We keep getting asked for a proper office chair for control rooms and police dispatch desks. It's used round the clock by three or four people a day, from 60 to 140 kg, and many wear an equipment belt. The gear reaches in to about 220 mm either side of the middle, 150 to 200 mm above the seat, and must not catch on the back. Whoever sits down should be able to set the chair up without tools. Seat height has to reach 560 mm for the raised consoles and adjust by at least 90 mm. I also want at least 55 mm of seat depth, 90 mm of back height and 60 mm on each arm. The seat should lock anywhere from 5 degrees forward to 10 back, and the back anywhere over 15 degrees. Unlocked, it should bring the sitter forward again, with adjustable resistance.

It must take 600 N pushed rearward on the back 350 mm above the seat, and on either arm 800 N down or 400 N sideways. Keep it under 40 kg, and it has to roll through a 900 mm door. Visitors see it from behind, so no fixings showing on the back. Our service people stock castors with 11 x 22 mm grip-ring stems and gas lifts with 50 and 28 mm tapers (1 degree 26 minutes a side), so it must take those.

Plan on 2,000 a year, built to order, at about €300 in parts and labour. We're set up like any seating firm: upholstery and woodwork, metal fabrication, machining and paint in house, and the usual suppliers for castings, mouldings, tube work, pressings, springs and catalogue hardware.

## Design

**What the loads come to**

I rate the chair above the brief: 1,560 N on the seat (159 kg), 667 N rearward on the back about 395 mm above the seat, and on an arm 890 N down or 445 N sideways. The back load is the hard one. It acts 530 mm above the back's pivot, so the lock there must hold 667 × 0.53 = 354 Nm, at any angle and after years of shifts.

**Two angles, set separately**

A linkage that reclines seat and back together is simpler, but it ties the two angles, and the brief wants each set alone. So there are two pivots in a row. A fixed channel, 100 mm wide in 4.76 mm S355, sits on the gas lift. An inverted seat channel in 3.42 mm S355 straddles it and turns on a pin 34 mm behind the column. The pin can't go over the column, because the pawl that presses the lift's release pin works there. A bracket for the back turns on a second pin, 151 mm further back.

Each pivot swings 19 degrees: the seat from 6 forward to 13 rearward, the back from 5 to 14. Together they lean 27 degrees at most, which limits how far the sitter's weight moves toward the rear of the base.

**Locking anywhere with a light hand**

Notches lock only in steps. One plate clamped on both faces locks anywhere, but at 76 mm radius and a friction of 0.15 it needs 450 / (2 × 0.15 × 0.076) = 20 kN for 450 Nm. Fourteen steel leaves give 28 faces, and 1.4 kN does the same work: 1,400 × 28 × 0.15 × 0.076 = 447 Nm. Four disc springs supply the force, and a cam squeezes them as its paddle goes down through 45 degrees, past centre onto a flat. The ends of the curved slots, in the leaves and in the walls beside them, also stop the swing.

Leaves and washers are 1.52 mm strip. Two packs take 28 of each per chair, 56,000 a year, so these earn a stamping tool. The other plates don't: they are laser-cut and, where bent, folded on the brake.

**Bringing the sitter forward**

A coil spring of 7 mm wire hangs under the front of the mechanism on an eye bolt, 120 mm ahead of the tilt pivot. Its rate is 28.7 N/mm. Upright, with the knob right down, it is compressed 16 mm: 459 N × 0.12 m = 55 Nm. Fully reclined with the knob seven turns up it is compressed about 55 mm: 1,570 N × 0.112 m = 176 Nm. The knob is a cup that slides inside a shroud, so no coil lies open to fingers.

**A back that clears the belt**

The back narrows to 389 mm over its edge bead. A moulded plywood shell would need a press form; a flat 12 mm board is routed, and the foam carries the lumbar swell. A second upholstered panel on 4 mm plywood closes the rear with 11 hidden clips, so no screw shows.

One bar carries the back, 70 × 12.7 mm in S355. At its first bolt row two 8 mm holes leave 54 mm of width, and the moment is 667 × 0.579 = 386 Nm, which gives 266 MPa. In 9.53 mm plate that would be 472 MPa, beyond yield.

For height, a clamp screw would mean reaching behind. A ratchet needs only a lift: nine positions 12.7 mm apart, and above the last one the catch tips clear and the back slides down to start again.

**Seat depth and arms**

The seat runs on two acetal slides that cap the edges of a 6.35 mm plate. A sprung latch finds one of six notches, 12.7 mm apart, and screw heads are the end stops.

Each arm is a nylon sleeve on a 57 × 9.53 mm steel bracket. A friction clamp could creep under 890 N, so a 12 mm plunger stands in one of six holes, 14.4 mm apart. Its spring, at 1.4 N/mm, takes 8.5 N to start and 20 N pressed home. With the arm raised, 445 N sideways acts 299 mm above the bracket's foot. That is 133 Nm, and 176 MPa across the foot's bolt holes.

**Five legs and a door**

The legs reach 356 mm. With castors swung outward the chair sweeps a circle of about 800 mm; a wider base would be steadier but would use up the doorway. The base is moulded in PA6-GF30 with 4.3 mm walls and ribs below. The same shape in aluminium would weigh about twice as much, and would need its taper and sockets machined. The column's taper wedges the hub outward, so a steel ring is pressed on below, over a moulded barb that keeps it there.

**What is made and what is bought**

Mouldings have even walls and draft, and one paddle mould serves all three levers. Pivot pins are cold-headed; sockets, collars and plungers are turned from bar. Boards are routed, and covers stretched and stapled. Gas lift, castors, bushes, disc springs, eye bolt, screws, T-nuts, clips and welt are catalogue parts.

**Order of assembly**

1. Weld and coat the channels and brackets. Stack each clutch pack on its spacer, lay it in its channel and press in its dowels.
2. Pin the channels and back bracket together, push the lock shafts through and set their nuts. Fit shroud, spring and knob.
3. Upholster the boards. Fit the depth latch and slides, run the seat on, and add the remaining slider screws, whose front pair keeps it on.
4. Bolt the ratchet and guide round the bar, clip on the rear panel, then bolt on back and arms.
5. Press the ring onto the base and castors and gas lift into it, add the column sleeves, and set the upper chair on the taper.

**Check against the brief**

- Sitter of 140 kg: the base holds by the sum below. The chair is rated for 159 kg; strength, tipping and round-the-clock life to be tested.
- Belt gear: met. Between 150 and 200 mm above the seat the back is at most 403 mm wide at any height setting, against 440 mm.
- Seat height: met, 523 to 623 mm unladen. The low end is high for short people at an ordinary desk; the mechanism's depth costs that. Whether they will use it at one is still to be asked; if so, they need a footrest.
- Seat depth 63.5 mm, back height 101.6 mm, each arm 72 mm: met.
- Seat lock 6 forward to 13 rearward, back lock over 19 degrees: met.
- Set up without tools: met, with three paddles, a knob and three buttons; the back is simply lifted.
- Return of the sitter: not met for the heaviest people, and to be tested for the rest. The knob's range is narrow, and the back has its own, smaller spring, which can't be adjusted. I estimate that the heaviest people are brought back only with the back set up to about 6 degrees rearward; beyond that they lean forward or use the lock. The back needs a stronger spring that can be adjusted by hand, and the range of both springs must be worked out for sitters from 60 to 140 kg; the back's must gain its force from thicker wire within the same 30 mm outside, since the fork round it in the J-bar already passes 5 mm from the bolt holes. Above 5.4 mm of wire, the 19 mm studs inside it must get slimmer too.
- Back load: the bar holds by the sum above. The locks have 447 Nm against 354, which depends on friction, so to be tested. Below a friction of 0.12 they would slip, and the packs would need more leaves.
- Arm loads: the bracket holds by the sum above. The weak spot is the 2.28 mm slider plate, at an estimated 240 MPa beside a screw head with 890 N on one arm; to be tested.
- Mass: met, about 35 kg, which is still heavy for an office chair.
- Door: met, about 800 mm.
- No fixings on the back: met.
- Service castors and gas lifts: met, with sockets for 11 × 22 mm stems, and 50 and 28 mm tapers at 1 degree 26 minutes a side.
- Cost: not costed; parts and labour must be priced against the €300 before release. Folded plates without press tools, flat boards, the shared paddle and catalogue parts serve it. Own moulds for base and arms, and the broaching of the arm sleeves, work against it.

The base's ribs are 75 mm deep at the hub. At 59 mm their roots there may reach 130 MPa in an 11.1 kN proof load, and the shallower leg is stressed nearly as hard to well past its middle. The nylon bears about 180 MPa dry but only about 110 once it has taken up moisture from the air, so such a leg could break under a sitter. Where the leg leaves the hub, the greater depth raises its section modulus from 6.0 to 9.6 cm³, which leaves 130 × 6.0 / 9.6 = 81 MPa. 200 mm out it rises from 3.3 to 6.0 cm³, so the stress falls further there. This costs about 0.36 kg. A first-off must be proof-tested after it has taken up moisture, since a dry one would pass too easily. The model below still has the weak back spring, and it can't be released until that is changed.

design.py (build123d, millimetres) builds the pieces and their assembly, and ends with product, the parts list, where each made piece names the folder of its shop programs. Its other words: bodies: what moves as one, the first standing still; joins: how the copies of a body hold; joints: a tree, each at 0 in the pose drawn; after: joints that move first; holds_by: the pair that keeps a setting, or hand, or load; stops: copies that meet at the end of a range; loops: pins that close a linkage; followers: pushed along until they touch; springs: their two ends; order: each copy with the way it comes from, and how far; show: about six seconds of the product at work; along: threaded on before the wire is fixed; seat: steadied by a rider; carries: the load of its use; yearly: how many are made in a year; spec: the ratings, loads, sizes and flows of such a product. Part 1 of 3:

FILE: design.py
"""High-back swivel task chair: gas lift, locking seat and back angles, ratchet back, sliding seat, T-arms."""

from collections import namedtuple
from functools import cache
from math import atan2, cos, degrees, dist, exp, radians, sin, sqrt, tan

from build123d import *


# Castors, with the standard 11 x 22 grip-ring stem
WHEEL_D, CASTOR_W, BAND_W, TRAIL = 70, 57, 23, 22
STEM_D, STEM_L, STEM_Z, STEM_R = 11, 22, 81, 338
CASTOR_TURNS = (170, -14, -2, 10, -34)

# Base
LEGS, BASE_TURN, BASE_R = 5, -85.5, 356
HUB_Z, HUB_H, HUB_R = 170, 59, 48
LEG_ROOT_W, LEG_TIP_W, LEG_DRAFT, LEG_EDGE_R, CROTCH_R, TIP_R = 57, 44, 2, 13, 18, 27
LEG_TOP = ((HUB_R, HUB_Z), (112, 165), (BASE_R, 112))
LEG_UNDER = ((33, 93), (160, 100), (BASE_R + 4, STEM_Z - 1))
BASE_WALL, STEM_BOSS_D, HUB_RIB, TIE_T = 4.3, 18, 55, 2.6
RIB_T, RIB_Z, RIB_PITCH, RIB_ANGLE, RIBS, RIB_DRAFT, FIRST_RIB = 1.5, 88, 40, 65, 6, 0.6, 92
HUB_RING_D, HUB_RING_BORE, HUB_RING_H, HUB_RING_LEAD, HUB_RING_GRIP = 60.325, 54.5, 11, 1, 0.09
HUB_BARB, HUB_BARB_H = 0.25, 2

COLUMN_D, PISTON_D, TAPER, STROKE = 50, 28, 1 + 26 / 60, 100
COLUMN_BOTTOM, COLUMN_TOP, COLUMN_CONE, PISTON_BOTTOM, RAISED = 80, 316, 70, 120, 12
RELEASE_D, RELEASE_H, RELEASE_SUNK = 8, 5.5, 10
COVER_WALL, LOWER_D, LOWER_H, SLEEVE_DRAFT, UPPER_D, UPPER_H = 2, 65, 66, 1.4, 58, 120

# Mechanism; places are (y, z) from the column's axis at the underside of the fixed channel
MECH_Z, MECH_W, PLATE, THICK_PLATE, HEAVY_PLATE, BEND_R, THICK_BEND_R = 344, 100, 3.42, 4.76, 6.35, 6.5, 9
TILT_AT, BACK_AT, EYE_AT, ROD_AT = (-34, 56), (-185, 56), (86, 76), (15, 48)
SWING, FORWARD, BACK_FORWARD, BAR_SLANT = 19, 6, 5, 6  # both pivots swing 19 degrees, the seat from 6 forward and the back from 5
WEB_Z, SEAT_REAR, SEAT_NOSE = 91, -203, 145
SOCKET_D, SOCKET_H, SOCKET_Z, BRIDGE_Z, BRIDGE_L = 38.1, 38, -8, 16, 64
PIN_D, PIN_HOLE, PIN_HEAD_D, PIN_HEAD_H, PIN_END, CLIP_D, CLIP_T, CLIP_PLAY = 12, 12.2, 18, 4, 5, 10, 1.2, 0.8
BUSH_D, BUSH_L, BUSH_FLANGE_D, BUSH_FLANGE_T = 14, 7, 20, 1
ROD_D, ROD_BEND, ROD_BEND_R, LEVER_ARM, PADDLE_L, PADDLE_W, PADDLE_T = 11.112, 55, 22, 68, 68, 42, 4
LIFT_REACH, LIFT_DROOP, PAWL_NOSE, PAWL_PLAY, PAWL_SWING = 160, 18, 12, 1.5, 16
PADDLE_HUB_D, PADDLE_GRIP, CROSS_PIN_D, CROSS_PIN_AT = 18, 22, 3, 11
TENSION = dict(wire=7, outer=54, active_coils=8, free_length=135, fitted_length=119)
RETURN = dict(wire=4.5, outer=30, active_coils=10, free_length=109, fitted_length=91.7)
EYE_BOLT_D, EYE_BOLT_L, EYE_THREAD_L, EYE_PITCH, EYE_NUT_H, EYE_NUT_RING = 12, 220, 65, 1.75, 10.8, 3.6
KNOB_D, KNOB_H, KNOB_WALL, KNOB_FLOOR, KNOB_HUB, KNOB_TURNS, THRUST_T = 64, 80, 3.5, 4, 15, 7, 1
SHROUD_D, SHROUD_H, SHROUD_WALL, SHROUD_DRAFT, GUIDE_D, GUIDE_BORE = 77.6, 64, 2.8, 2.3, 18, 13.2
STUD_D, STUD_H, RETURN_Y, PLUG_D = 19.05, 8, 43, 10

# Angle locks: a cam squeezes a pack of leaves through four disc springs, with 1.4 kN on 28 faces, which holds 450 Nm
SLOT_R, SLOT_PLAY, SHAFT_DIP, ANCHOR_R, ANCHOR_ANGLE, ANCHOR_D, ANCHOR_HOLE = 76, 0.7, 9, 98, 8.5, 8, 7.97
LEAF_T, LEAVES, LEAF_HOLE_D, WASHER_D, WASHER_BORE, PACK_PLAY, WEAR_PAD = 1.52, 7, 8.15, 25, 13.6, 3.5, (28, 44)  # leaves at each side of the spacer
LEAF_OUTLINE = ((62, -24, 10), (82, -26, 12), (106, -22, 9), (106, 22, 9), (82, 26, 12), (62, 24, 10))
COLLAR_D, COLLAR_BORE, COLLAR_L, SPACER_D, SPIGOT_D, SPIGOT_SHORT = 19.05, 11.2, 20, 17.462, 13.5, 1.2
DISCS, DISC_D, DISC_T, DISC_H = 4, 22.5, 1.25, 1.49  # DIN 2093 A 22.5 as locked; each is 1.75 high when free
CAM_WASHER_D, CAM_WASHER_BORE, CAM_WASHER_T = 31.75, 11.9, 3.2
CAM_NOSE, CAM_NOSE_R, CAM_OVER, CAM_SWING, CAM_PIN_D, CAM_PIN_HOLE, CAM_PIN_L, CAM_PLAY = 12, 5, 1, 45, 6, 5.97, 20, 0.2
LOCK_SIDES, LOCK_START, LOCK_REACH, LOCK_ROLL = (-1, 1), 4, 38, 22
LOCK_PITCH, LOCK_THREAD_L, SHAFT_CHAMFER, SHAFT_FLAT, FLAT_L, SHAFT_TAIL, LOCK_NUT_FLATS, LOCK_NUT_H, LOCK_NUT_RING = 1.814, 22, 1, 4.2, 31, 12, 19.05, 11.1, 4.2  # 7/16-14 UNC

SEAT_W = MECH_W + 2 * (LEAF_T + PLATE)
PACK = 2 * LEAVES * LEAF_T
PACK_FOOT, PACK_HEAD = THICK_PLATE - MECH_W / 2, MECH_W / 2 - THICK_PLATE - PACK_PLAY
SPACER_L, SPIGOT_L = PACK_HEAD - PACK_FOOT - 2 * PACK, PACK - SPIGOT_SHORT
CAM_SEAT = PACK_HEAD + COLLAR_L + DISCS * DISC_H
CAM_X = CAM_SEAT + CAM_WASHER_T + CAM_NOSE_R + CAM_NOSE
CAM_LIFT = CAM_NOSE * (1 - cos(radians(CAM_SWING))) - CAM_OVER * sin(radians(CAM_SWING))  # 2.8: the discs give back 1, and the pack is left 1.8 slack
CAM_SPRING = dict(wire=2, outer=27.5, active_coils=2, free_length=22, fitted_length=round(CAM_SEAT - SEAT_W / 2, 2))  # it keeps an open lever on its flat
SHAFT_START = -SEAT_W / 2 - LOCK_THREAD_L
PADDLE_BORE = ROD_D + 0.15
SOCKET_TOP = SOCKET_Z + SOCKET_H
LIFT_START, LIFT_PINS = -MECH_W / 2 - 0.5, [side * (PACK_FOOT + CROSS_PIN_D / 2 + 0.3) for side in (1, -1)]
PIN_GROOVE = (SEAT_W + CLIP_PLAY, SEAT_W + CLIP_PLAY + CLIP_T + 0.05)
SLOT_HALF = SWING / 2 - degrees(SLOT_PLAY / 2 / SLOT_R)

# Seat slider
TOP_W, TOP_L, TOP_Y, SLIDE_WALL, SLIDE_LAP, SLIDE_PLAY = 200, 240, 30, 4, 8, 0.5
SLIDER_T, SLIDE_NOSE_R, LIP_X, SLIDER_BOLT_X, DEPTH_PITCH, DEPTH_STEPS = 2.28, 6.9, 76, 66, 12.7, 5
LATCH_Y, LATCH_Z, LATCH_H, LATCH_TAIL_H, LATCH_REACH, LATCH_BITE, LATCH_PUSH = 128, 66, 20, 9, 215, 6, 8
DEPTH_SPRING = dict(wire=1.2, outer=14.6, active_coils=9, free_length=48, fitted_length=36)
DEPTH_TRAVEL = DEPTH_PITCH * DEPTH_STEPS
TOP_Z = WEB_Z + PLATE
SLIDER_Z = TOP_Z + HEAVY_PLATE + SLIDE_WALL
SLIDER_BOLT_PITCH = (TOP_L + DEPTH_TRAVEL + 13) / 2  # the heads of the outer rows are the end stops
SLIDER_BOLTS = [(side * SLIDER_BOLT_X, TOP_Y - DEPTH_TRAVEL / 2 + row * SLIDER_BOLT_PITCH) for row in (-1, 0, 1) for side in (-1, 1)]

# Upholstery; outlines are the right half's corners (x, y, radius)
BEAD_D, RIM_POINTS = 6, 96
CLOTH, HEM, SHOULDER, SLIT_Y, BEAD_LIP = 1, 20, 1, 3.5, 16
STAPLES = 12  # one in seven of a hem's staples
SEAT_OUTLINE = ((190, -220, 60), (260, 240, 90), (90, 260, 600))
SEAT_BOARD, SEAT_FOAM, DUST_INSET = 18, 72, HEM + 0.2
SEAT_NUT_HOLE, BACK_NUT_HOLE, NUT_RECESS_D, NUT_FLANGE_T = 10, 8, 23, 1.6  # for M8 and M6 T-nuts
BACK_OUTLINE = ((50, 0, 400), (222, 35, 44), (182, 219, 400), (209, 429, 1200), (219, 593, 52), (80, 598, 1500))
BACK_BOARD = 12  # flat, with the contours in the foams, so that the hems lie in one plane
REAR_BOARD, NOTCH_W, PANEL_CLIP_L = 4, 136, 16
CLIP_HOLES = [(0, 560), *[(side * x, y) for x, y in ((100, 50), (178, 75), (152, 230), (168, 400), (172, 552)) for side in (1, -1)]]
SEAT_Z = MECH_Z + SLIDER_Z + SLIDER_T + CLOTH

# J-bar, from the back pivot; ratchet, from the foot of the back
BAR_W, BAR_T, BAR_BEND_R, BAR_DROP, BAR_REAR, BAR_TIP, BAR_H, BACK_FOOT = 70, 12.7, 38.1, 54, -90.4, 100, 319, 66
BAR_BOLTS = [(x, y) for y in (14, 86) for x in (-25.5, 25.5)]
GUIDE_W, GUIDE_L, GUIDE_Z, TRACK_W, TRACK_T = 116, 212, 144, 22.6, 13.2
GUIDE_BOLTS = [(x * (GUIDE_W - TRACK_W) / 2, z) for z in (-90, 90) for x in (-1, 1)]
CATCH_AT, CATCH_L, CATCH_T, CATCH_LEAN, CATCH_SWING, OVERTRAVEL = (-5, 196), 40, 2.28, 24, 14, 3.4
CATCH_PIN, CATCH_SHOULDER, CATCH_THREAD = 6, 2.5, 5
DEAD_CENTRE, TAIL_R, TOGGLE_R, TOGGLE_HOLE, TOGGLE_Z, TOGGLE_ENDS = 22, 12, 27, 1, 1.5, (6, 3)
TOGGLE_WIRE, TOGGLE_COIL_R, TOGGLE_TURNS, TOGGLE_PITCH, TOGGLE_BOW, TOGGLE_BEND_R, TOGGLE_FREE = 0.7, 2.4, 2, 0.8, 6, 1.1, 20
TOOTH_PITCH, TEETH, TOOTH_TIP, TOOTH_ROOT = 12.7, 9, 14, 19.5

# Arms; heights are from the plunger's axis
ARM_X, ARM_Y, ARM_Z = 266, 15, 570
BRACKET_W, BRACKET_T, BRACKET_BEND_R = 57, 9.53, 24
BRACKET_END, FOOT_L, FOOT_W, ARM_BOLTS = 115, 100, 68, ((132, 0), (194, -19), (194, 19))
ARM_PITCH, ARM_STEPS, LAND_D, LAND_BITE, NECK_D, ARM_SLOT, ARM_PUSH = 14.4, 5, 12, 7.4, 6.5, 8, 8.5
SLEEVE_BOTTOM, SLEEVE_TOP, SLEEVE_POST_DRAFT = -62, 90, 0.7
SLEEVE_ROWS = ((38, 22.4, 72.4), (56, 24, 75), (72, 28, 84), (86, 35, 102))  # height, thickness, depth
SLEEVE_WALL, SLEEVE_PLAY, RIB_GUIDE_L, FLANGE_W, FLANGE_L, PAD_SCREW_Y, INSERT_W, INSERT_L = 3.9, 0.5, 80, 42, 134, 58, 58, 208
BUTTON_D, BUTTON_FACE, BUTTON_WALL, BOSS_D, BOSS_FACE, WELL_FLOOR = 27.4, 31, 2, 32, 20.5, 10.5
HEAD_D, HEAD_H, HEAD_RIM, CHAMFER = 28, 5, 2.5, 0.6
ARM_SPRING = dict(wire=1.1, outer=13.8, active_coils=5, free_length=24.5, fitted_length=BUTTON_FACE - BUTTON_WALL - WELL_FLOOR)
KEY_D, KEY_YS = 22, (-30, 0, 30, 82, 112)
RIVET_D, RIVET_L, RIVET_ZS = 4, 8, (-69, -91)
PAD_W, PAD_L, PAD_H, PAD_EDGE_R, PAD_AHEAD = 74, 228, 26, 3, 30
ARM_TRAVEL = ARM_PITCH * ARM_STEPS
BUTTON_SKIRT = BUTTON_FACE - WELL_FLOOR - ARM_PUSH

M6_CLEAR, M8_CLEAR = 6.6, 9
BOTTOM = (Align.CENTER, Align.CENTER, Align.MIN)
TOP = (Align.CENTER, Align.CENTER, Align.MAX)


def rounded(corners):
    """A polygon of corners (x, y) or (x, y, radius)."""
    with BuildSketch() as shape:
        Polygon(*[c[:2] for c in corners], align=None)
        for x, y, radius in (c for c in corners if len(c) == 3):
            fillet(shape.vertices().sort_by_distance((x, y, 0))[0], radius)
    return shape.sketch


def both_sides(half):
    return [*half, *[(-c[0], *c[1:]) for c in reversed(half)]]


def polar(radius, angle, centre=(0, 0)):
    return centre[0] + radius * cos(radians(angle)), centre[1] + radius * sin(radians(angle))


def turned(*profile):
    """A piece of revolution about z, from corners (r, z) or (r, z, radius)."""
    with BuildPart() as piece:
        with BuildSketch(Plane.XZ):
            add(rounded(profile))
        revolve()
    return piece.part


def tube(outside, inside, length):
    return turned((inside / 2, 0), (outside / 2, 0), (outside / 2, length), (inside / 2, length))


def coil(spring):
    return tube(spring["outer"], spring["outer"] - 2 * spring["wire"], spring["fitted_length"])


def slope(length, angle=TAPER):
    return length * tan(radians(angle))


# ---------------------------------------------------------------- base and column

def sector():
    with BuildPart() as fifth:
        with BuildSketch():
            add(rounded([(0, 0), polar(2 * BASE_R, -180 / LEGS), polar(2 * BASE_R, 180 / LEGS)]))
        extrude(amount=2 * HUB_Z)
    return fifth.part


@cache
def leg_body(wall):
    """One leg with its fifth of the hub, down to a flat foot; with a wall, the room inside it."""
    with BuildPart() as leg:
        with BuildSketch(Plane.XY.offset(STEM_Z - 10)) as plan:
            with PolarLocations(0, LEGS):
                add(rounded([(0, wall - LEG_ROOT_W / 2), (BASE_R + 5, wall - LEG_TIP_W / 2), (BASE_R + 5, LEG_TIP_W / 2 - wall), (0, LEG_ROOT_W / 2 - wall)]))
            fillet(plan.vertices().sort_by_distance((0, 0, 0))[:LEGS], CROTCH_R + wall)
        extrude(amount=HUB_Z, taper=LEG_DRAFT)
        add(sector(), mode=Mode.INTERSECT)
        with BuildSketch(Plane.XZ) as side:
            top = [(min(x, BASE_R - wall - 1), z - wall) for x, z in LEG_TOP]
            with BuildLine():
                knee = TangentArc(top[0], top[1], tangent=(1, 0))
                TangentArc(top[1], top[2], tangent=knee % 1)
                Polyline(top[2], (BASE_R - wall, STEM_Z - 8), (0, STEM_Z - 8), (0, top[0][1]), top[0])
            make_face()
            fillet(side.vertices().sort_by_distance((*top[2], 0))[0], TIP_R - wall)
        extrude(amount=BASE_R, both=True, mode=Mode.INTERSECT)
        crown = leg.faces().filter_by(lambda f: abs(f.normal_at().Y) < 0.001 and f.normal_at().Z > 0).edges()
        flanks = leg.faces().filter_by(lambda f: abs(f.normal_at().Y) > 0.5 and f.normal_at().Z > 0.01).edges()
        fillet([edge for edge in crown if edge in flanks], LEG_EDGE_R - wall)
    return leg.part


def under_leg():
    """All that lies under a leg's arch, and a recess for the hub ring."""
    with BuildPart() as room:
        with BuildSketch(Plane.XZ):
            with BuildLine():
                ThreePointArc(*LEG_UNDER)
                Polyline(LEG_UNDER[2], (2 * BASE_R, LEG_UNDER[2][1]), (2 * BASE_R, 0), (0, 0), (0, HUB_Z - HUB_H), (HUB_RING_D / 2 + 2, HUB_Z - HUB_H), LEG_UNDER[0])
            make_face()
        extrude(amount=2 * BASE_R, both=True)
    return room.part


def socket_boss(height):
    with BuildPart() as boss, Locations((STEM_R, 0, STEM_Z)):
        Cone(STEM_BOSS_D / 2, STEM_BOSS_D / 2 + slope(height, RIB_DRAFT), height, align=BOTTOM)
    return boss.part


@cache
def leg_pockets():
    """The hollows between a leg's spine and slanted ribs, and the cells of the double-walled hub"""
    floor, depth, hub = Plane.XY.offset(RIB_Z), HUB_Z - RIB_Z, COLUMN_D / 2 + BASE_WALL
    ribs = [(Location((FIRST_RIB + RIB_PITCH * i, 0), -RIB_ANGLE * (-1) ** i), 1.5 * RIB_PITCH, RIB_T) for i in range(RIBS)]
    end = ribs[-1][0].position.X
    spine = [(Pos((a + b) / 2, 0), b - a, TIE_T) for a, b in ((0, HUB_RIB), (FIRST_RIB, end))]  # broken, since a crossing of thick ribs would sink
    with BuildPart() as pockets:
        add(leg_body(BASE_WALL))
        for at, length, thick in [*ribs, *spine, (Location((HUB_RIB, 0), 90), 2 * LEG_ROOT_W, TIE_T)]:
            with BuildSketch(at * Plane.YZ.location):
                add(rounded(both_sides([(thick / 2, RIB_Z), (thick / 2 + slope(depth, RIB_DRAFT), HUB_Z)])))
            extrude(amount=length / 2, both=True, mode=Mode.SUBTRACT)
        with BuildSketch(floor), PolarLocations(HUB_R, LEGS, 180 / LEGS):  # ties from the hub to the crotches
            Rectangle(HUB_R, TIE_T)
        extrude(amount=depth, taper=-RIB_DRAFT, mode=Mode.SUBTRACT)
        with BuildSketch(Plane.XY.offset(STEM_Z)), Locations((STEM_R, 0)):  # a cross that braces the castor's socket
            Rectangle(2 * (STEM_R - end), RIB_T)
            Rectangle(RIB_T, LEG_ROOT_W)
        extrude(amount=2 * STEM_L, taper=-RIB_DRAFT, mode=Mode.SUBTRACT)
        with Locations(floor):
            Cone(hub - slope(depth), hub, depth, align=BOTTOM, mode=Mode.SUBTRACT)
        add(socket_boss(2 * STEM_L), mode=Mode.SUBTRACT)
    return pockets.part


def stem_hole():
    """It is cored on up to the leg's top wall."""
    r = STEM_D / 2
    return turned((0, 0), (r, 0), (r, STEM_L), (r - 0.4, 2 * STEM_L), (0, 2 * STEM_L)).translate((STEM_R, 0, STEM_Z)) & leg_body(BASE_WALL)


def hub_bore():
    depth = HUB_H + HUB_RING_H
    r, foot = COLUMN_D / 2 - slope(depth), HUB_Z - depth - HUB_BARB_H
    return turned((0, foot), (r, foot), (r, HUB_Z - depth), (COLUMN_D / 2, HUB_Z), (0, HUB_Z))


def ring_seat():
    """The hub ring snaps over a barb at its end"""
    r, foot = (HUB_RING_BORE + HUB_RING_GRIP) / 2, -HUB_RING_H - HUB_BARB_H
    return turned((0, foot), (r - HUB_BARB, foot), (r + HUB_BARB, -HUB_RING_H - HUB_BARB), (r, -HUB_RING_H), (r, 0), (0, 0))


def make_base():
    with BuildPart() as leg:
        add(leg_body(0))
        add([leg_pockets(), under_leg()], mode=Mode.SUBTRACT)
        add(socket_boss(STEM_L / 2))
        add(stem_hole(), mode=Mode.SUBTRACT)
    with BuildPart() as base:
        with PolarLocations(0, LEGS):
            add(leg.part)
        with Locations((0, 0, HUB_Z - HUB_H)):
            add(ring_seat())
        add(hub_bore(), mode=Mode.SUBTRACT)
    return base.part


def make_hub_ring():
    """Pressed on over a barb and up to the ribs, and wedged tighter by the column's taper, it keeps the hub from splitting"""
    r, bore = HUB_RING_D / 2, HUB_RING_BORE / 2
    return turned((bore, 0), (r, 0), (r, HUB_RING_H), (bore + HUB_RING_LEAD, HUB_RING_H), (bore, HUB_RING_H - HUB_RING_LEAD))


def make_castor_stem():
    """With its grip ring."""
    r = STEM_D / 2
    return turned((0, -30), (4, -30), (4, -2), (8, -2), (8, 0), (r, 0), (r, 15), (r + 0.045, 15.5), (r + 0.045, 17.5), (r, 18), (r, STEM_L, 1), (0, STEM_L))


def make_castor_body():
    with BuildPart() as body:
        with Locations((0, -TRAIL, WHEEL_D / 2 - STEM_Z)):
            Cylinder(WHEEL_D / 2 - 1, BAND_W, rotation=(0, 90, 0))
            fillet(body.edges().filter_by(GeomType.CIRCLE), 1)
        with Locations((0, 0, -2)):
            Cylinder(10.5, 42, align=TOP)
            Cylinder(4.1, 28, align=TOP, mode=Mode.SUBTRACT)
        with Locations((0, -TRAIL, WHEEL_D / 2 - STEM_Z)):
            Cylinder(4.1, BAND_W, rotation=(0, 90, 0), mode=Mode.SUBTRACT)
    return body.part


def make_castor_wheels():
    """A seam parts each tread from its domed cap."""
    inner, tread, r = BAND_W / 2 + 0.5, BAND_W / 2 + 11, WHEEL_D / 2
    with BuildPart() as wheels:
        with BuildSketch() as half:
            with BuildLine():
                Polyline((CASTOR_W / 2, 0), (0, 0), (0, 4), (inner, 4), (inner, r), (tread, r), (tread, r - 3), (tread - 1, r - 3), (tread - 1, r - 3.6), (tread, r - 3.6))
                TangentArc((CASTOR_W / 2, 0), (tread, r - 3.6), tangent=(0, 1))
            make_face()
            fillet(half.vertices().group_by(Axis.Y)[-1], 1.5)
        revolve(axis=Axis.X)
        mirror(about=Plane.YZ)
    return wheels.part


def make_lift_column():
    r, bore, foot = COLUMN_D / 2, PISTON_D / 2 + 0.05, COLUMN_D / 2 - slope(COLUMN_CONE)
    bottom, top, floor = COLUMN_BOTTOM - HUB_Z, COLUMN_TOP - HUB_Z, PISTON_BOTTOM - RAISED - HUB_Z
    return turned((0, bottom), (foot, bottom, 2), (foot, -COLUMN_CONE), (r, 0), (r, top, 1), (bore, top), (bore, floor), (0, floor))


def make_lift_cylinder():
    r, bottom, pin = PISTON_D / 2, PISTON_BOTTOM - MECH_Z - SOCKET_Z, RELEASE_D / 2 + 0.05
    seat = SOCKET_H - RELEASE_SUNK - RELEASE_H
    return turned((0, bottom), (r, bottom), (r, 0), (r - slope(SOCKET_H), SOCKET_H, 1.5), (pin, SOCKET_H), (pin, seat), (0, seat))

def make_release_pin():
    return turned((0, -RELEASE_SUNK), (RELEASE_D / 2, -RELEASE_SUNK), (RELEASE_D / 2, RELEASE_H, 3), (0, RELEASE_H))


def make_lower_sleeve():
    r, top = LOWER_D / 2, LOWER_D / 2 - slope(LOWER_H, SLEEVE_DRAFT)
    return turned((r - COVER_WALL, 0), (r, 0), (top, LOWER_H, 1), (top - COVER_WALL, LOWER_H))

def make_upper_sleeve():
    r, top, hole = UPPER_D / 2, COLUMN_D / 2 + COVER_WALL + 0.1, PISTON_D / 2 + 1.5
    return turned((r - COVER_WALL, -UPPER_H), (r, -UPPER_H), (top, COVER_WALL, 2.5), (hole, COVER_WALL), (hole, 0), (top - COVER_WALL, 0, 0.5))


# ---------------------------------------------------------------- mechanism, mostly

TILT_SHAFT = polar(SLOT_R, -SHAFT_DIP, TILT_AT)
BACK_SHAFT = polar(SLOT_R, -SHAFT_DIP, BACK_AT)
TILT_PACK, BACK_PACK = SWING / 2 - FORWARD - SHAFT_DIP, BAR_SLANT + BACK_FORWARD - SWING / 2 - SHAFT_DIP  # where the middle of each pack's slot points


def u_section(width, depth, wall=PLATE, radius=BEND_R):
    """A channel's section, with its back on the x axis."""
    with BuildSketch() as section:
        add(rounded(both_sides([(width / 2, 0, radius + wall), (width / 2, depth)])))
        add(rounded(both_sides([(width / 2 - wall, wall, radius), (width / 2 - wall, depth)])), mode=Mode.SUBTRACT)
    return section.sketch


def clutch_holes(shaft_d, anchor_d=ANCHOR_HOLE):
    """The curved slot and two pin holes of a pack, about its pivot. The slot's ends stop the shaft."""
    with BuildSketch() as holes:
        SlotArc(Edge.make_three_point_arc(*[polar(SLOT_R, a) for a in (-SLOT_HALF, 0, SLOT_HALF)]), shaft_d + SLOT_PLAY)
        with Locations(polar(ANCHOR_R, -ANCHOR_ANGLE), polar(ANCHOR_R, ANCHOR_ANGLE)):
            Circle(anchor_d / 2)
    return holes.sketch


def shaft_hole():
    with BuildSketch() as hole:
        Circle(ROD_D / 2 + 0.1)
        split(bisect_by=Plane.YZ.offset(SHAFT_FLAT + 0.1), keep=Keep.BOTTOM)
    return hole.sketch


def make_fixed_channel():
    with BuildPart() as channel:
        with BuildSketch(Plane.XZ):
            add(u_section(MECH_W, WEB_Z, THICK_PLATE, THICK_BEND_R))
        extrude(amount=SEAT_NOSE, both=True)
        with BuildSketch(Plane.YZ):
            add(rounded([(-54, 0), (116, 0), (116, 54, 6), (78, 54, 6), (74, 75, 8), (42, 79, 20), (-54, 79, 12)]))
            with Locations(TILT_AT):
                Circle(BUSH_D / 2, mode=Mode.SUBTRACT)
            with Locations(ROD_AT):
                Circle(ROD_D / 2 + 0.2, mode=Mode.SUBTRACT)
        extrude(amount=MECH_W, both=True, mode=Mode.INTERSECT)
        for side, d in zip(LOCK_SIDES, (COLLAR_D, ROD_D)):  # the lock's collar passes one wall, and clamps the pack against the other
            with BuildSketch(Plane.YZ), Locations(TILT_AT):
                add(clutch_holes(d), rotation=TILT_PACK)
            extrude(amount=side * MECH_W, mode=Mode.SUBTRACT)
        with BuildSketch():
            Circle(SOCKET_D / 2 + 0.15)
            with Locations((0, EYE_AT[0])):
                Circle(GUIDE_D / 2 + 0.15)
        extrude(amount=THICK_PLATE, mode=Mode.SUBTRACT)
    return channel.part


def make_bridge():
    with BuildPart() as bridge:
        with BuildSketch():
            Rectangle(MECH_W - 2 * THICK_PLATE, BRIDGE_L)
            Circle(SOCKET_D / 2 + 0.15, mode=Mode.SUBTRACT)
        extrude(amount=THICK_PLATE)
    return bridge.part


def make_socket():
    r, bore = SOCKET_D / 2, PISTON_D / 2
    return turned((bore, 0), (r, 0), (r, SOCKET_H), (bore - slope(SOCKET_H), SOCKET_H))


def make_spring_stud():
    with BuildPart() as stud:
        Cylinder(STUD_D / 2, STUD_H, align=BOTTOM)
    return stud.part


def make_seat_channel():
    """Its nose reaches down past the fixed channel's walls at every tilt, so that no gap opens between them."""
    with BuildPart() as channel:
        with BuildSketch(Plane.XZ), Locations((0, TOP_Z)):
            add(u_section(SEAT_W, TOP_Z), rotation=180)
        extrude(amount=-SEAT_REAR, both=True)
        with BuildSketch(Plane.YZ):
            add(rounded([(SEAT_REAR, TOP_Z), (SEAT_REAR, 20, 6), (40, 20, 20), (125, 8, 15), (SEAT_NOSE, 48, 10), (SEAT_NOSE, TOP_Z)]))
            with Locations(TILT_AT, BACK_AT, EYE_AT):
                Circle(PIN_HOLE / 2, mode=Mode.SUBTRACT)
            for side, shaft in zip(LOCK_SIDES, (TILT_SHAFT, BACK_SHAFT)):  # the lock shafts are keyed by their flats
                with Locations(shaft):
                    add(shaft_hole(), rotation=90 - 90 * side, mode=Mode.SUBTRACT)
            with Locations((ROD_AT[0] - 1, ROD_AT[1] - 16)):  # room for the height lever
                SlotOverall(60, 18, rotation=90, mode=Mode.SUBTRACT)
        extrude(amount=SEAT_W, both=True, mode=Mode.INTERSECT)
        for side, shaft, height in zip(LOCK_SIDES, (TILT_SHAFT, BACK_SHAFT), (LATCH_H, LATCH_TAIL_H)):  # guides of the lock collars and the depth latch
            with BuildSketch(Plane.YZ):
                with Locations(shaft):
                    Circle(COLLAR_D / 2 + 0.1)
                with Locations((LATCH_Y, LATCH_Z)):
                    Rectangle(HEAVY_PLATE + 0.5, height + 0.5)
            extrude(amount=side * SEAT_W, mode=Mode.SUBTRACT)
        with Locations((0, RETURN_HEAD.position.Y, WEB_Z)):  # the spring stud is welded through it
            Cylinder(PLUG_D / 2, PLATE, align=BOTTOM, mode=Mode.SUBTRACT)
    return channel.part


def make_top_plate():
    with BuildPart() as plate:
        with BuildSketch():
            Rectangle(TOP_W, TOP_L)
            with GridLocations(64, 150, 2, 2):  # weld slots
                SlotOverall(60, 18, rotation=90, mode=Mode.SUBTRACT)
            with GridLocations(2 * SLIDER_BOLT_X, 0, 2, 1):  # room for the heads of the slider's middle screws
                SlotCenterToCenter(DEPTH_TRAVEL, 16, rotation=90, mode=Mode.SUBTRACT)
        extrude(amount=HEAVY_PLATE)
    return plate.part


def make_back_bracket():
    floor = -BAR_DROP - THICK_PLATE
    with BuildPart() as bracket:
        with BuildSketch(Plane.XZ), Locations((0, floor)):
            add(u_section(MECH_W, WEB_Z, THICK_PLATE, THICK_BEND_R))
        extrude(amount=SEAT_NOSE, both=True)
        with BuildSketch(Plane.YZ):
            add(rounded([(-7, floor), (108, floor), (108, 14, 8), (78, 19, 30), (-18, 19, 14), (-18, -22, 10), (-7, floor + 18, 5)]))
            Circle(BUSH_D / 2, mode=Mode.SUBTRACT)
        extrude(amount=MECH_W, both=True, mode=Mode.INTERSECT)
        for side, d in zip(LOCK_SIDES, (ROD_D, COLLAR_D)):
            with BuildSketch(Plane.YZ):
                add(clutch_holes(d), rotation=BACK_PACK)
            extrude(amount=side * MECH_W, mode=Mode.SUBTRACT)
        with BuildSketch(Plane.XY.offset(floor)):
            with Locations(*BAR_BOLTS):
                Circle(M8_CLEAR / 2)
            with Locations((0, RETURN_Y)):  # the spring stud is welded through it
                Circle(PLUG_D / 2)
        extrude(amount=THICK_PLATE, mode=Mode.SUBTRACT)
    return bracket.part


def make_clutch_leaf():
    with BuildPart() as leaf:
        with BuildSketch():
            add(rounded(LEAF_OUTLINE))
            add(clutch_holes(SPIGOT_D, LEAF_HOLE_D), mode=Mode.SUBTRACT)
        extrude(amount=LEAF_T)
    return leaf.part


def make_clutch_washer():
    return tube(WASHER_D, WASHER_BORE, LEAF_T)


def make_clutch_spacer():
    """Washers and leaves are stacked on its spigots, and go in with it as one pack."""
    half = [(SPACER_D / 2, SPACER_L / 2), (SPIGOT_D / 2, SPACER_L / 2), (SPIGOT_D / 2, SPACER_L / 2 + SPIGOT_L), (COLLAR_BORE / 2, SPACER_L / 2 + SPIGOT_L)]
    return turned(*half, *[(r, -z) for r, z in reversed(half)])


def make_wear_pad():
    """It fills the gap between the two walls that a pack is clamped against."""
    with BuildPart() as pad:
        with BuildSketch():
            RectangleRounded(*WEAR_PAD, 4)
            Circle(ROD_D / 2 + 0.5, mode=Mode.SUBTRACT)
        extrude(amount=LEAF_T)
    return pad.part


def make_lock_shaft():
    """Along x; the nut on its flatted end sets the clamp and takes up wear."""
    with BuildPart() as shaft:
        with BuildSketch(Plane.YZ.offset(SHAFT_START)):
            Circle(ROD_D / 2)
        extrude(amount=CAM_X + SHAFT_TAIL - SHAFT_START)
        chamfer(shaft.faces().sort_by(Axis.X)[0].edges(), SHAFT_CHAMFER)
        with Locations((SHAFT_START, SHAFT_FLAT, 0)):
            Box(FLAT_L, ROD_D, ROD_D, align=(Align.MIN, Align.MIN, Align.CENTER), mode=Mode.SUBTRACT)
        with Locations(Plane.XZ), Locations((CAM_X, 0)):
            Hole(CAM_PIN_HOLE / 2)
    return shaft.part


def make_lock_cam():
    """One of a lever's two cheeks, as it stands open. It rests on a flat when open, and on a higher one, past centre, when locked."""
    face = CAM_NOSE + CAM_NOSE_R
    corner = (CAM_LIFT - face, -(face - (face - CAM_LIFT) * cos(radians(CAM_SWING))) / sin(radians(CAM_SWING)))
    heel = polar(14.5, CAM_SWING - 90, corner)
    with BuildPart() as cam:
        with BuildSketch():
            add(rounded([(*corner, CAM_NOSE_R), (*heel, 3), (24, -ROD_D - 3, 2), (24, 3 - ROD_D, 2), (7, 9, 8), (corner[0], 9, 3)]))
            Circle(CAM_PIN_D / 2 + 0.1, mode=Mode.SUBTRACT)
        extrude(amount=THICK_PLATE / 2, both=True)
    return cam.part


def pin_profile(grooved):
    """Knurled under its head, so that it stays still in the seat channel."""
    head, knurl, r, end = PIN_HEAD_D / 2, PIN_D / 2 + 0.14, PIN_D / 2 - 0.025, SEAT_W + PIN_END
    groove = [(r, PIN_GROOVE[0]), (CLIP_D / 2, PIN_GROOVE[0]), (CLIP_D / 2, PIN_GROOVE[1]), (r, PIN_GROOVE[1])] * grooved
    return [(0, -PIN_HEAD_H), (head - 1, -PIN_HEAD_H), (head, 1 - PIN_HEAD_H), (head, 0), (knurl, 0), (knurl, PLATE - 0.4), (r, PLATE), *groove, (r, end - 1), (r - 0.6, end), (0, end)]


def make_pivot_pin():
    return turned(*pin_profile(grooved=True))


def lever_rod(start, reach, *pins):
    """A rod along x that turns toward +y at reach."""
    with BuildPart() as rod:
        with BuildLine():
            FilletPolyline((start, 0), (reach, 0), polar(LEVER_ARM, ROD_BEND, (reach, 0)), radius=ROD_BEND_R)
        with BuildSketch(Plane.YZ.offset(start)):
            Circle(ROD_D / 2)
        sweep()
        with Locations(polar(LEVER_ARM - CROSS_PIN_AT, ROD_BEND, (reach, 0)), *[(x, 0) for x in pins]):
            Hole(CROSS_PIN_D / 2)
    return rod.part


def make_lock_lever():
    """It is welded between its cams, and stops under the shaft's tail when it is lifted."""
    return lever_rod(LOCK_START, LOCK_REACH)


def make_height_lever():
    """A cross pin inside each wall keeps it in place."""
    return lever_rod(LIFT_START, LIFT_REACH, *LIFT_PINS)


def make_lock_collar():
    return tube(COLLAR_D, COLLAR_BORE, COLLAR_L)


def make_lift_pawl():
    """At rest its heel lies on the bridge and its nose is clear of the release pin; the stroke ends on the cylinder's top."""
    nose, heel, tip = SOCKET_TOP + RELEASE_H + PAWL_PLAY - ROD_AT[1], BRIDGE_Z + THICK_PLATE - ROD_AT[1], -ROD_AT[0] - PAWL_NOSE
    with BuildPart() as pawl:
        with BuildSketch():
            add(rounded([(tip, nose), (4, nose, 2), (6.5, heel), (11, heel), (9.5, 11, 9), (-8, 11, 9), (tip, nose + 6, 2)]))
            Circle(ROD_D / 2 + 0.1, mode=Mode.SUBTRACT)
        extrude(amount=THICK_PLATE / 2, both=True)
    return pawl.part


def make_paddle():
    """Along x, with the rod's end at the origin."""
    end = PADDLE_L - PADDLE_GRIP
    with BuildPart() as paddle:
        with BuildSketch():
            add(rounded([(-PADDLE_GRIP + 4, -6), (14, -PADDLE_W / 2, 20), (end, -PADDLE_W / 2, 9), (end, PADDLE_W / 2, 9), (14, PADDLE_W / 2, 20), (-PADDLE_GRIP + 4, 6)]))
        extrude(amount=PADDLE_T / 2, both=True)
        fillet(paddle.edges().filter_by(Plane.XY), PADDLE_T / 2 - 0.4)
        add(turned((0, -PADDLE_GRIP), (PADDLE_HUB_D / 2, -PADDLE_GRIP, 1), (PADDLE_HUB_D / 2, 4, 7), (0, 4)), rotation=(0, 90, 0))
        Cylinder(PADDLE_BORE / 2, PADDLE_GRIP, rotation=(0, 90, 0), align=TOP, mode=Mode.SUBTRACT)
        with Locations((-CROSS_PIN_AT, 0)):
            Hole(CROSS_PIN_D / 2)
    return paddle.part


def make_tension_knob():
    """A fluted cup for the spring, moulded over its nut."""
    r, wall, hub = KNOB_D / 2, KNOB_WALL, KNOB_HUB
    with BuildPart() as knob:
        add(turned((6.4, hub), (6.4, 0), (r - 1, 0, 4), (r, KNOB_H), (r - wall + 0.5, KNOB_H), (r - wall - 0.5, KNOB_FLOOR, 1.5), (14, KNOB_FLOOR, 3), (13.7, hub, 2)))
        with Locations((0, 0, 8)), PolarLocations(r - 1, 12):
            Cone(1.4, 2.2, KNOB_H - 8, align=BOTTOM)
        add(make_knob_nut(), mode=Mode.SUBTRACT)
    return knob.part


def make_spring_shroud():
    """The knob slides inside it, so that no coil lies open. It seats the spring, and its neck guides the eye bolt through the channel's floor."""
    r, wall, neck, seat = SHROUD_D / 2, SHROUD_WALL, THICK_PLATE + 0.5, TENSION["outer"] / 2 - TENSION["wire"] - 0.6
    mouth = r + slope(SHROUD_H, SHROUD_DRAFT)
    return turned((GUIDE_BORE / 2, -wall), (seat - 2, -wall), (seat - 1.8, -wall - 5), (seat - 0.2, -wall - 5), (seat, -wall), (r - wall, -wall, 1), (mouth - wall, -SHROUD_H),
                  (mouth, -SHROUD_H), (r, 0, 3.5), (GUIDE_D / 2, 0), (GUIDE_D / 2 - 0.1, neck), (GUIDE_BORE / 2 + 0.1, neck))


# ---------------------------------------------------------------- seat slider

def make_seat_slide():
    """A trough that caps one edge of the top plate; that edge lies along y."""
    wall, mouth = SLIDE_WALL, Plane.YZ.offset(-SLIDE_LAP)
    with BuildPart() as slide:
        with BuildSketch(mouth):
            Rectangle(TOP_L + 2 * wall, HEAVY_PLATE + 2 * wall)
        extrude(amount=SLIDE_LAP + wall, taper=0.55)
        fillet(slide.faces().sort_by(Axis.X)[-1].edges(), SLIDE_NOSE_R)
        with BuildSketch(Plane.YZ):
            Rectangle(TOP_L + 0.8, HEAVY_PLATE + 0.06)
        extrude(amount=-SLIDE_LAP, taper=-0.55, mode=Mode.SUBTRACT)
    return slide.part


def make_slider_plate():
    """Its edges are curled round the slides."""
    width, gap = TOP_W + 2 * (SLIDE_WALL + SLIDE_PLAY), HEAVY_PLATE + 2 * SLIDE_WALL + SLIDE_PLAY
    rear, front = SLIDER_BOLTS[0][1] - 15, SLIDER_BOLTS[-1][1] + 15
    with BuildPart() as plate:
        with BuildSketch(Plane.XZ.offset(-front)), Locations((0, -gap / 2)):
            SlotOverall(width + 2 * SLIDER_T, gap + 2 * SLIDER_T)
            SlotOverall(width, gap, mode=Mode.SUBTRACT)
            Rectangle(2 * LIP_X, gap, align=(Align.CENTER, Align.MAX), mode=Mode.SUBTRACT)
        extrude(amount=front - rear)
        with Locations(*SLIDER_BOLTS):
            Cylinder(M8_CLEAR / 2, SLIDER_T, align=BOTTOM, mode=Mode.SUBTRACT)
        with Locations(*[(-LIP_X, LATCH_Y - i * DEPTH_PITCH, -gap) for i in range(DEPTH_STEPS + 1)]):
            Box(2 * LATCH_BITE, HEAVY_PLATE + 0.6, SLIDER_T, align=TOP, mode=Mode.SUBTRACT)
    return plate.part


def make_depth_latch():
    """A bar across the seat channel; its tooth stands in a notch of the slider's lip."""
    shoulder, tail = SEAT_W / 2 - PLATE - DEPTH_SPRING["fitted_length"], SEAT_W / 2 + 5
    front, back, high = -LIP_X - LATCH_BITE, -SEAT_W / 2 - LATCH_PUSH, TOP_Z - 1.5 - LATCH_Z
    h, t = LATCH_H / 2, LATCH_TAIL_H / 2
    with BuildPart() as latch:
        with BuildSketch():
            add(rounded([(-LATCH_REACH, -h), (shoulder, -h), (shoulder, -t), (tail, -t, 2), (tail, t, 2), (shoulder, t), (shoulder, h), (back, h),
                         (back, high, 1), (front, high, 1), (front, h, 2.5), (-LATCH_REACH, h)]))
        extrude(amount=HEAVY_PLATE / 2, both=True)
    return latch.part


DEPTH_BUTTON = Pos(-LATCH_REACH, 0, 0) * Rot(0, -90, 0) * Rot(0, 0, 90)


def make_depth_button():
    """Moulded over the bar; along z, with the bar's end at the origin."""
    with BuildPart() as button:
        add(turned((0, 0), (BUTTON_D / 2, 0.5, 0.6), (BUTTON_D / 2, 3, 1.2), (0, 3.6)))
        with BuildSketch(Plane.XY.offset(1)):
            RectangleRounded(LATCH_H + 5.4, HEAVY_PLATE + 5.4, 3.5)
        extrude(amount=-17, taper=1)
        add(make_depth_latch().moved(DEPTH_BUTTON.inverse()), mode=Mode.SUBTRACT)
    return button.part


# ---------------------------------------------------------------- J-bar and ratchet

# the back board's rear face, with z rearward; it stands upright
BOARD_ON_BAR = Pos(0, BAR_REAR, -BAR_DROP) * Rot(BAR_SLANT, 0, 0) * Pos(0, BAR_T + THICK_PLATE, BACK_FOOT) * Rot(90, 0, 0)
TAIL_AT, TOGGLE_AT = polar(TAIL_R, -90 - DEAD_CENTRE), (0, -TOGGLE_R)  # the catch spring's ends, from the catch's pivot
TOGGLE_SPAN = dist(TAIL_AT, TOGGLE_AT)
TOGGLE_LEG = sqrt(TOGGLE_SPAN ** 2 / 4 + TOGGLE_BOW ** 2 - TOGGLE_COIL_R ** 2)
TOGGLE_LEAN = degrees(atan2(TOGGLE_BOW, TOGGLE_SPAN / 2) + atan2(TOGGLE_COIL_R, TOGGLE_LEG))
TOGGLE_RISE = TOGGLE_PITCH * (TOGGLE_TURNS + TOGGLE_LEAN / 180)


def l_section(foot, top, wall, radius, angle=90):
    """A bent bar's side, with its outer corner at the origin."""
    end = polar(top, angle)
    return rounded([(0, 0, radius + wall), (foot, 0), (foot, wall), (slope(wall, 90 - angle / 2), wall, radius), polar(wall, angle - 90, end), end])


def make_j_bar():
    with BuildPart() as bar:
        with BuildSketch(Plane.YZ), Locations((BAR_REAR, -BAR_DROP)):
            add(l_section(BAR_TIP - BAR_REAR, BAR_H, BAR_T, BAR_BEND_R, 90 + BAR_SLANT))
        extrude(amount=BAR_W / 2, both=True)
        with BuildSketch(Plane.XY.offset(-BAR_DROP)):  # forked round the return spring
            with Locations((0, BAR_TIP)):
                SlotCenterToCenter(2 * (BAR_TIP - RETURN_Y), RETURN["outer"] + 3, rotation=90)
            with Locations(*BAR_BOLTS):
                Circle(4)
        extrude(amount=BAR_T, mode=Mode.SUBTRACT)
        with BuildSketch(Plane(BOARD_ON_BAR)), Locations(CATCH_AT):
            Circle(CATCH_THREAD / 2)
        extrude(amount=2 * BAR_T, mode=Mode.SUBTRACT)
        with BuildSketch(Plane(BOARD_ON_BAR).offset(THICK_PLATE)), Locations(CATCH_AT), Locations(TOGGLE_AT):
            Circle(TOGGLE_HOLE / 2)
        extrude(amount=TOGGLE_ENDS[0], mode=Mode.SUBTRACT)
    return bar.part


def guide_outline():
    with BuildSketch() as outline:
        RectangleRounded(GUIDE_W, GUIDE_L, 6)
        with Locations(*GUIDE_BOLTS):
            Circle(M6_CLEAR / 2, mode=Mode.SUBTRACT)
    return outline.sketch

def make_ratchet_plate():
    """The teeth's faces are square to the catch. A step below them tips the catch over, a ramp at the window's head tips it back."""
    def face(x):
        return CATCH_L / cos(radians(CATCH_LEAN)) - slope(x, CATCH_LEAN)

    step, side = -(TEETH - 1) * TOOTH_PITCH - 7.5, -12.5
    teeth = [corner for i in range(TEETH) for corner in ((TOOTH_ROOT, face(TOOTH_ROOT) - i * TOOTH_PITCH), (TOOTH_ROOT, face(TOOTH_ROOT) - i * TOOTH_PITCH - 0.5),
                                                         (TOOTH_TIP, face(TOOTH_TIP) - (i + 1) * TOOTH_PITCH))]
    with BuildPart() as plate:
        with BuildSketch():
            add(guide_outline())
            with Locations((CATCH_AT[0], CATCH_AT[1] - GUIDE_Z)):
                add(rounded([(side, 20.6), (2, face(2)), *teeth, (TOOTH_TIP, step), (8, step), (8, step - 32, 3), (side, step - 32, 3)][::-1]), mode=Mode.SUBTRACT)
        extrude(amount=THICK_PLATE)
    return plate.part

def make_ratchet_catch():
    """It stands on its pin, and the spring on its tail presses it into the teeth; the heel meets the step."""
    with BuildPart() as catch:
        with BuildSketch():
            with BuildLine():
                top = CenterArc((0, 0), CATCH_L, 90 - CATCH_LEAN - 5, 14)
                Polyline(top @ 1, (-7, 2.5), (0, 0), (7.5, 0), (12.5, 25), top @ 0)
            make_face()
            Circle(7.5)
            with Locations(polar(5, -17.5)):
                SlotCenterToCenter(10, 7, rotation=-17.5)
            with Locations(polar(TAIL_R / 2, -90 - DEAD_CENTRE)):
                SlotCenterToCenter(TAIL_R, 6, rotation=90 - DEAD_CENTRE)
            Circle(CATCH_PIN / 2 + 0.1, mode=Mode.SUBTRACT)
            with Locations(TAIL_AT):
                Circle(TOGGLE_HOLE / 2, mode=Mode.SUBTRACT)
        extrude(amount=CATCH_T)
    return catch.part


def make_catch_spring():
    """An over-centre hairpin from the J-bar, at the origin, to the catch's tail: it holds the catch in the teeth, or clear of them once it is tipped over."""
    with BuildPart() as spring:
        with Locations((TOGGLE_SPAN / 2, TOGGLE_BOW, -TOGGLE_WIRE / 2 - 0.05)):
            add(tube(2 * TOGGLE_COIL_R + TOGGLE_PITCH, 2 * TOGGLE_COIL_R - TOGGLE_PITCH, TOGGLE_RISE + TOGGLE_PITCH))
        for x, z, lean, end in zip((0, TOGGLE_SPAN), (TOGGLE_RISE, 0), (TOGGLE_LEAN, 180 - TOGGLE_LEAN), TOGGLE_ENDS):
            with BuildLine():
                FilletPolyline((x, 0, z + end), (x, 0, z), (*polar(TOGGLE_LEG, lean, (x, 0)), z), radius=TOGGLE_BEND_R)
            with BuildSketch(Plane((x, 0, z + end))):
                Circle(TOGGLE_WIRE / 2)
            sweep()
    return spring.part


def make_back_track():
    with BuildPart() as track:
        Box(TRACK_W, GUIDE_L, TRACK_T, align=BOTTOM)
        with Locations(*[(0, z) for _, z in GUIDE_BOLTS[::2]]):
            Hole(M6_CLEAR / 2)
    return track.part


def make_back_guide():
    with BuildPart() as guide:
        with BuildSketch():
            add(guide_outline())
        extrude(amount=PLATE)
    return guide.part


# ---------------------------------------------------------------- upholstery

# The hem lies under z = 0, the foam stands on a board, and its crown is rounded over edge
Pad = namedtuple("Pad", "outline board edge crown")


def front_crown(x, y):
    """Side bolsters and a lumbar swell, cut away at the foot, where a belt and the seat's rear edge tuck in: the seat is 432 to 495 deep from the swell"""
    return (48 + 18 * (x / 220) ** 2 + 32 * exp(-((y - 235) / 125) ** 2)) * (0.2 + 0.8 / (1 + exp((140 - y) / 26)))


def rear_crown(x, y):
    """A shallow crown, fuller at the shoulders, which swells low in the middle over the ratchet."""
    return 5 + (11 + 11 * exp(-((y - 600) / 160) ** 2)) * (1 - (x / 230) ** 2) + 13 * exp(-(x / 95) ** 2) / (1 + exp((y - 380) / 50))


def seat_crown(x, y):
    """Dished under the sitter, and falling away at the front edge"""
    return SEAT_FOAM - 9 * exp(-(x / 160) ** 2 - ((y + 15) / 170) ** 2) - 16 * exp(-((y - 270) / 90) ** 2)


SEAT_PAD = Pad(SEAT_OUTLINE, SEAT_BOARD, 36, seat_crown)
FRONT_PAD = Pad(BACK_OUTLINE, BACK_BOARD, 30, front_crown)
REAR_PAD = Pad(BACK_OUTLINE, REAR_BOARD, 16, rear_crown)


@cache
def border(outline, inset):
    """Evenly spaced points round an outline."""
    wire = rounded(both_sides(outline)).wire()
    return [wire @ (i / RIM_POINTS) + (wire % (i / RIM_POINTS)).cross(Vector(0, 0, -1)) * inset for i in range(RIM_POINTS)]


def ring(points):
    return Wire([Edge.make_spline(points, periodic=True, parameters=list(range(len(points) + 1)))])


def rim(pad, inset, height):
    return ring([(p.X, p.Y, height) for p in border(pad.outline, inset)])


@cache
def dome(pad, grow):
    """The padded face, lofted through rings that shrink from the rim to the middle."""
    box = rounded(both_sides(pad.outline)).bounding_box()
    mid, shares = box.center().Y, [1 - 0.97 * sin(radians(angle)) ** 2 for angle in (0, 2.5, 5, 8, *range(11, 78, 6), 90)]
    rows = [(share, share ** (box.size.X / box.size.Y), sqrt(1 - exp((share - 1) * box.size.X / pad.edge))) for share in shares]

    def spot(x, y, rise):
        return Vector(x, y, pad.board + SHOULDER + rise * (pad.crown(x, y) + grow))

    rings = [[spot(p.X * across, mid + (p.Y - mid) * along, rise) for p in border(pad.outline, -grow)] for across, along, rise in rows]
    middle = Plane(spot(0, mid, 1), z_dir=(spot(0, mid + 1, 1) - spot(0, mid - 1, 1)).cross(Vector(1, 0, 0)))
    rings = [*map(ring, rings[:-1]), ring([p.project_to_plane(middle) for p in rings[-1]])]
    return [*Shell.make_loft(rings).faces(), Face(rings[-1])]


def closed(faces, rings):
    """The solid inside those faces and a band from ring to ring."""
    return Solid(Shell([*faces, *Shell.make_loft(rings, ruled=True).faces()])).fix()


def padding(pad, *levels):
    """The dome, carried down through rings (inset, height) to a flat foot."""
    rings = [rim(pad, *level) for level in ((0, pad.board + SHOULDER), *levels)]
    return closed([*dome(pad, 0), Face(rings[-1])], rings)


def cover(pad):
    """Cloth over a pad, with its hem turned under; stretched in one piece, not sewn from panels"""
    levels = ((0, pad.board + SHOULDER), (0, 0), (HEM - CLOTH / 2, 0), (HEM, -CLOTH), (-CLOTH, -CLOTH), (-CLOTH, pad.board + SHOULDER))
    return closed([*dome(pad, 0), *dome(pad, CLOTH)], [rim(pad, *level) for level in levels])


def nut_board(pad, holes, hole_d):
    """Plywood with its T-nuts or clips let in under the foam"""
    with BuildPart() as board:
        with BuildSketch():
            add(rounded(both_sides(pad.outline)))
        extrude(amount=pad.board)
        with Locations((0, 0, pad.board)), Locations(*holes):
            CounterBoreHole(hole_d / 2, NUT_RECESS_D / 2, NUT_FLANGE_T)
    return board.part


SEAT_HOLES = [*SLIDER_BOLTS, *[(side * x, ARM_Y + y) for side in (1, -1) for x, y in ARM_BOLTS]]
BACK_HOLES = [(x, GUIDE_Z + y) for x, y in GUIDE_BOLTS]


def make_seat_board():
    return nut_board(SEAT_PAD, SEAT_HOLES, SEAT_NUT_HOLE)


def make_seat_foam():
    return padding(SEAT_PAD, (0, SEAT_BOARD))


def make_seat_cover():
    return cover(SEAT_PAD)


def make_dust_sheet():
    with BuildPart() as sheet:
        with BuildSketch():
            add(rounded(both_sides(SEAT_OUTLINE)))
            offset(amount=-DUST_INSET)
            with Locations(*SEAT_HOLES):
                Circle(M8_CLEAR / 2, mode=Mode.SUBTRACT)
        extrude(amount=CLOTH)
    return sheet.part


def make_back_board():
    with BuildPart() as board:
        add(nut_board(FRONT_PAD, BACK_HOLES, BACK_NUT_HOLE))
        with Locations(*CLIP_HOLES):
            Hole(BACK_NUT_HOLE / 2)
    return board.part


def make_rear_board():
    """The outer panel, notched for the ratchet. It is upholstered apart and clips onto the back board"""
    with BuildPart() as board:
        add(nut_board(REAR_PAD, CLIP_HOLES, BACK_NUT_HOLE))
        with BuildSketch():
            RectangleRounded(NOTCH_W, 2 * GUIDE_Z + GUIDE_L + 20, 10)
        extrude(amount=REAR_BOARD, mode=Mode.SUBTRACT)
    return board.part


def make_front_foam():
    return padding(FRONT_PAD, (0, BACK_BOARD))


def make_front_cover():
    return cover(FRONT_PAD)


def bar_mouth():
    """Where the J-bar leaves the back."""
    with BuildPart() as mouth:
        with BuildSketch():
            Rectangle(BAR_W + 6, GUIDE_Z)
        extrude(amount=THICK_PLATE + BAR_T - CLOTH, taper=5)
    return mouth.part


def ratchet_pocket():
    with BuildPart() as pocket:
        with BuildSketch(), Locations((0, GUIDE_Z)):
            RectangleRounded(GUIDE_W + 9, GUIDE_L + 15, 10)
        extrude(amount=THICK_PLATE + TRACK_T + PLATE + CLOTH, taper=9)
    return pocket.part


def make_rear_foam():
    with BuildPart() as foam:
        add(padding(REAR_PAD, (0, REAR_BOARD)))
        add([ratchet_pocket(), bar_mouth()], mode=Mode.SUBTRACT)
    return foam.part


def make_rear_cover():
    """A slit at the foot stands clear of the J-bar; the stitches that bind its edge are left off"""
    return cover(REAR_PAD).split(Plane.XZ.offset(-SLIT_Y), keep=Keep.BOTTOM)


def make_edge_bead():
    """A round welt between the covers, stapled to the back board by its lip."""
    out = CLOTH + BEAD_D / 2 - 0.2
    with BuildPart() as bead:
        path = offset(rounded(both_sides(BACK_OUTLINE)).face(), out, mode=Mode.PRIVATE).wire()
        with BuildSketch(Plane(path @ 0, x_dir=(0, 0, 1), z_dir=path % 0)):
            Circle(BEAD_D / 2)
            Rectangle(CLOTH, out + BEAD_LIP, align=(Align.MIN, Align.MAX))
        sweep(path=path)
    return bead.part
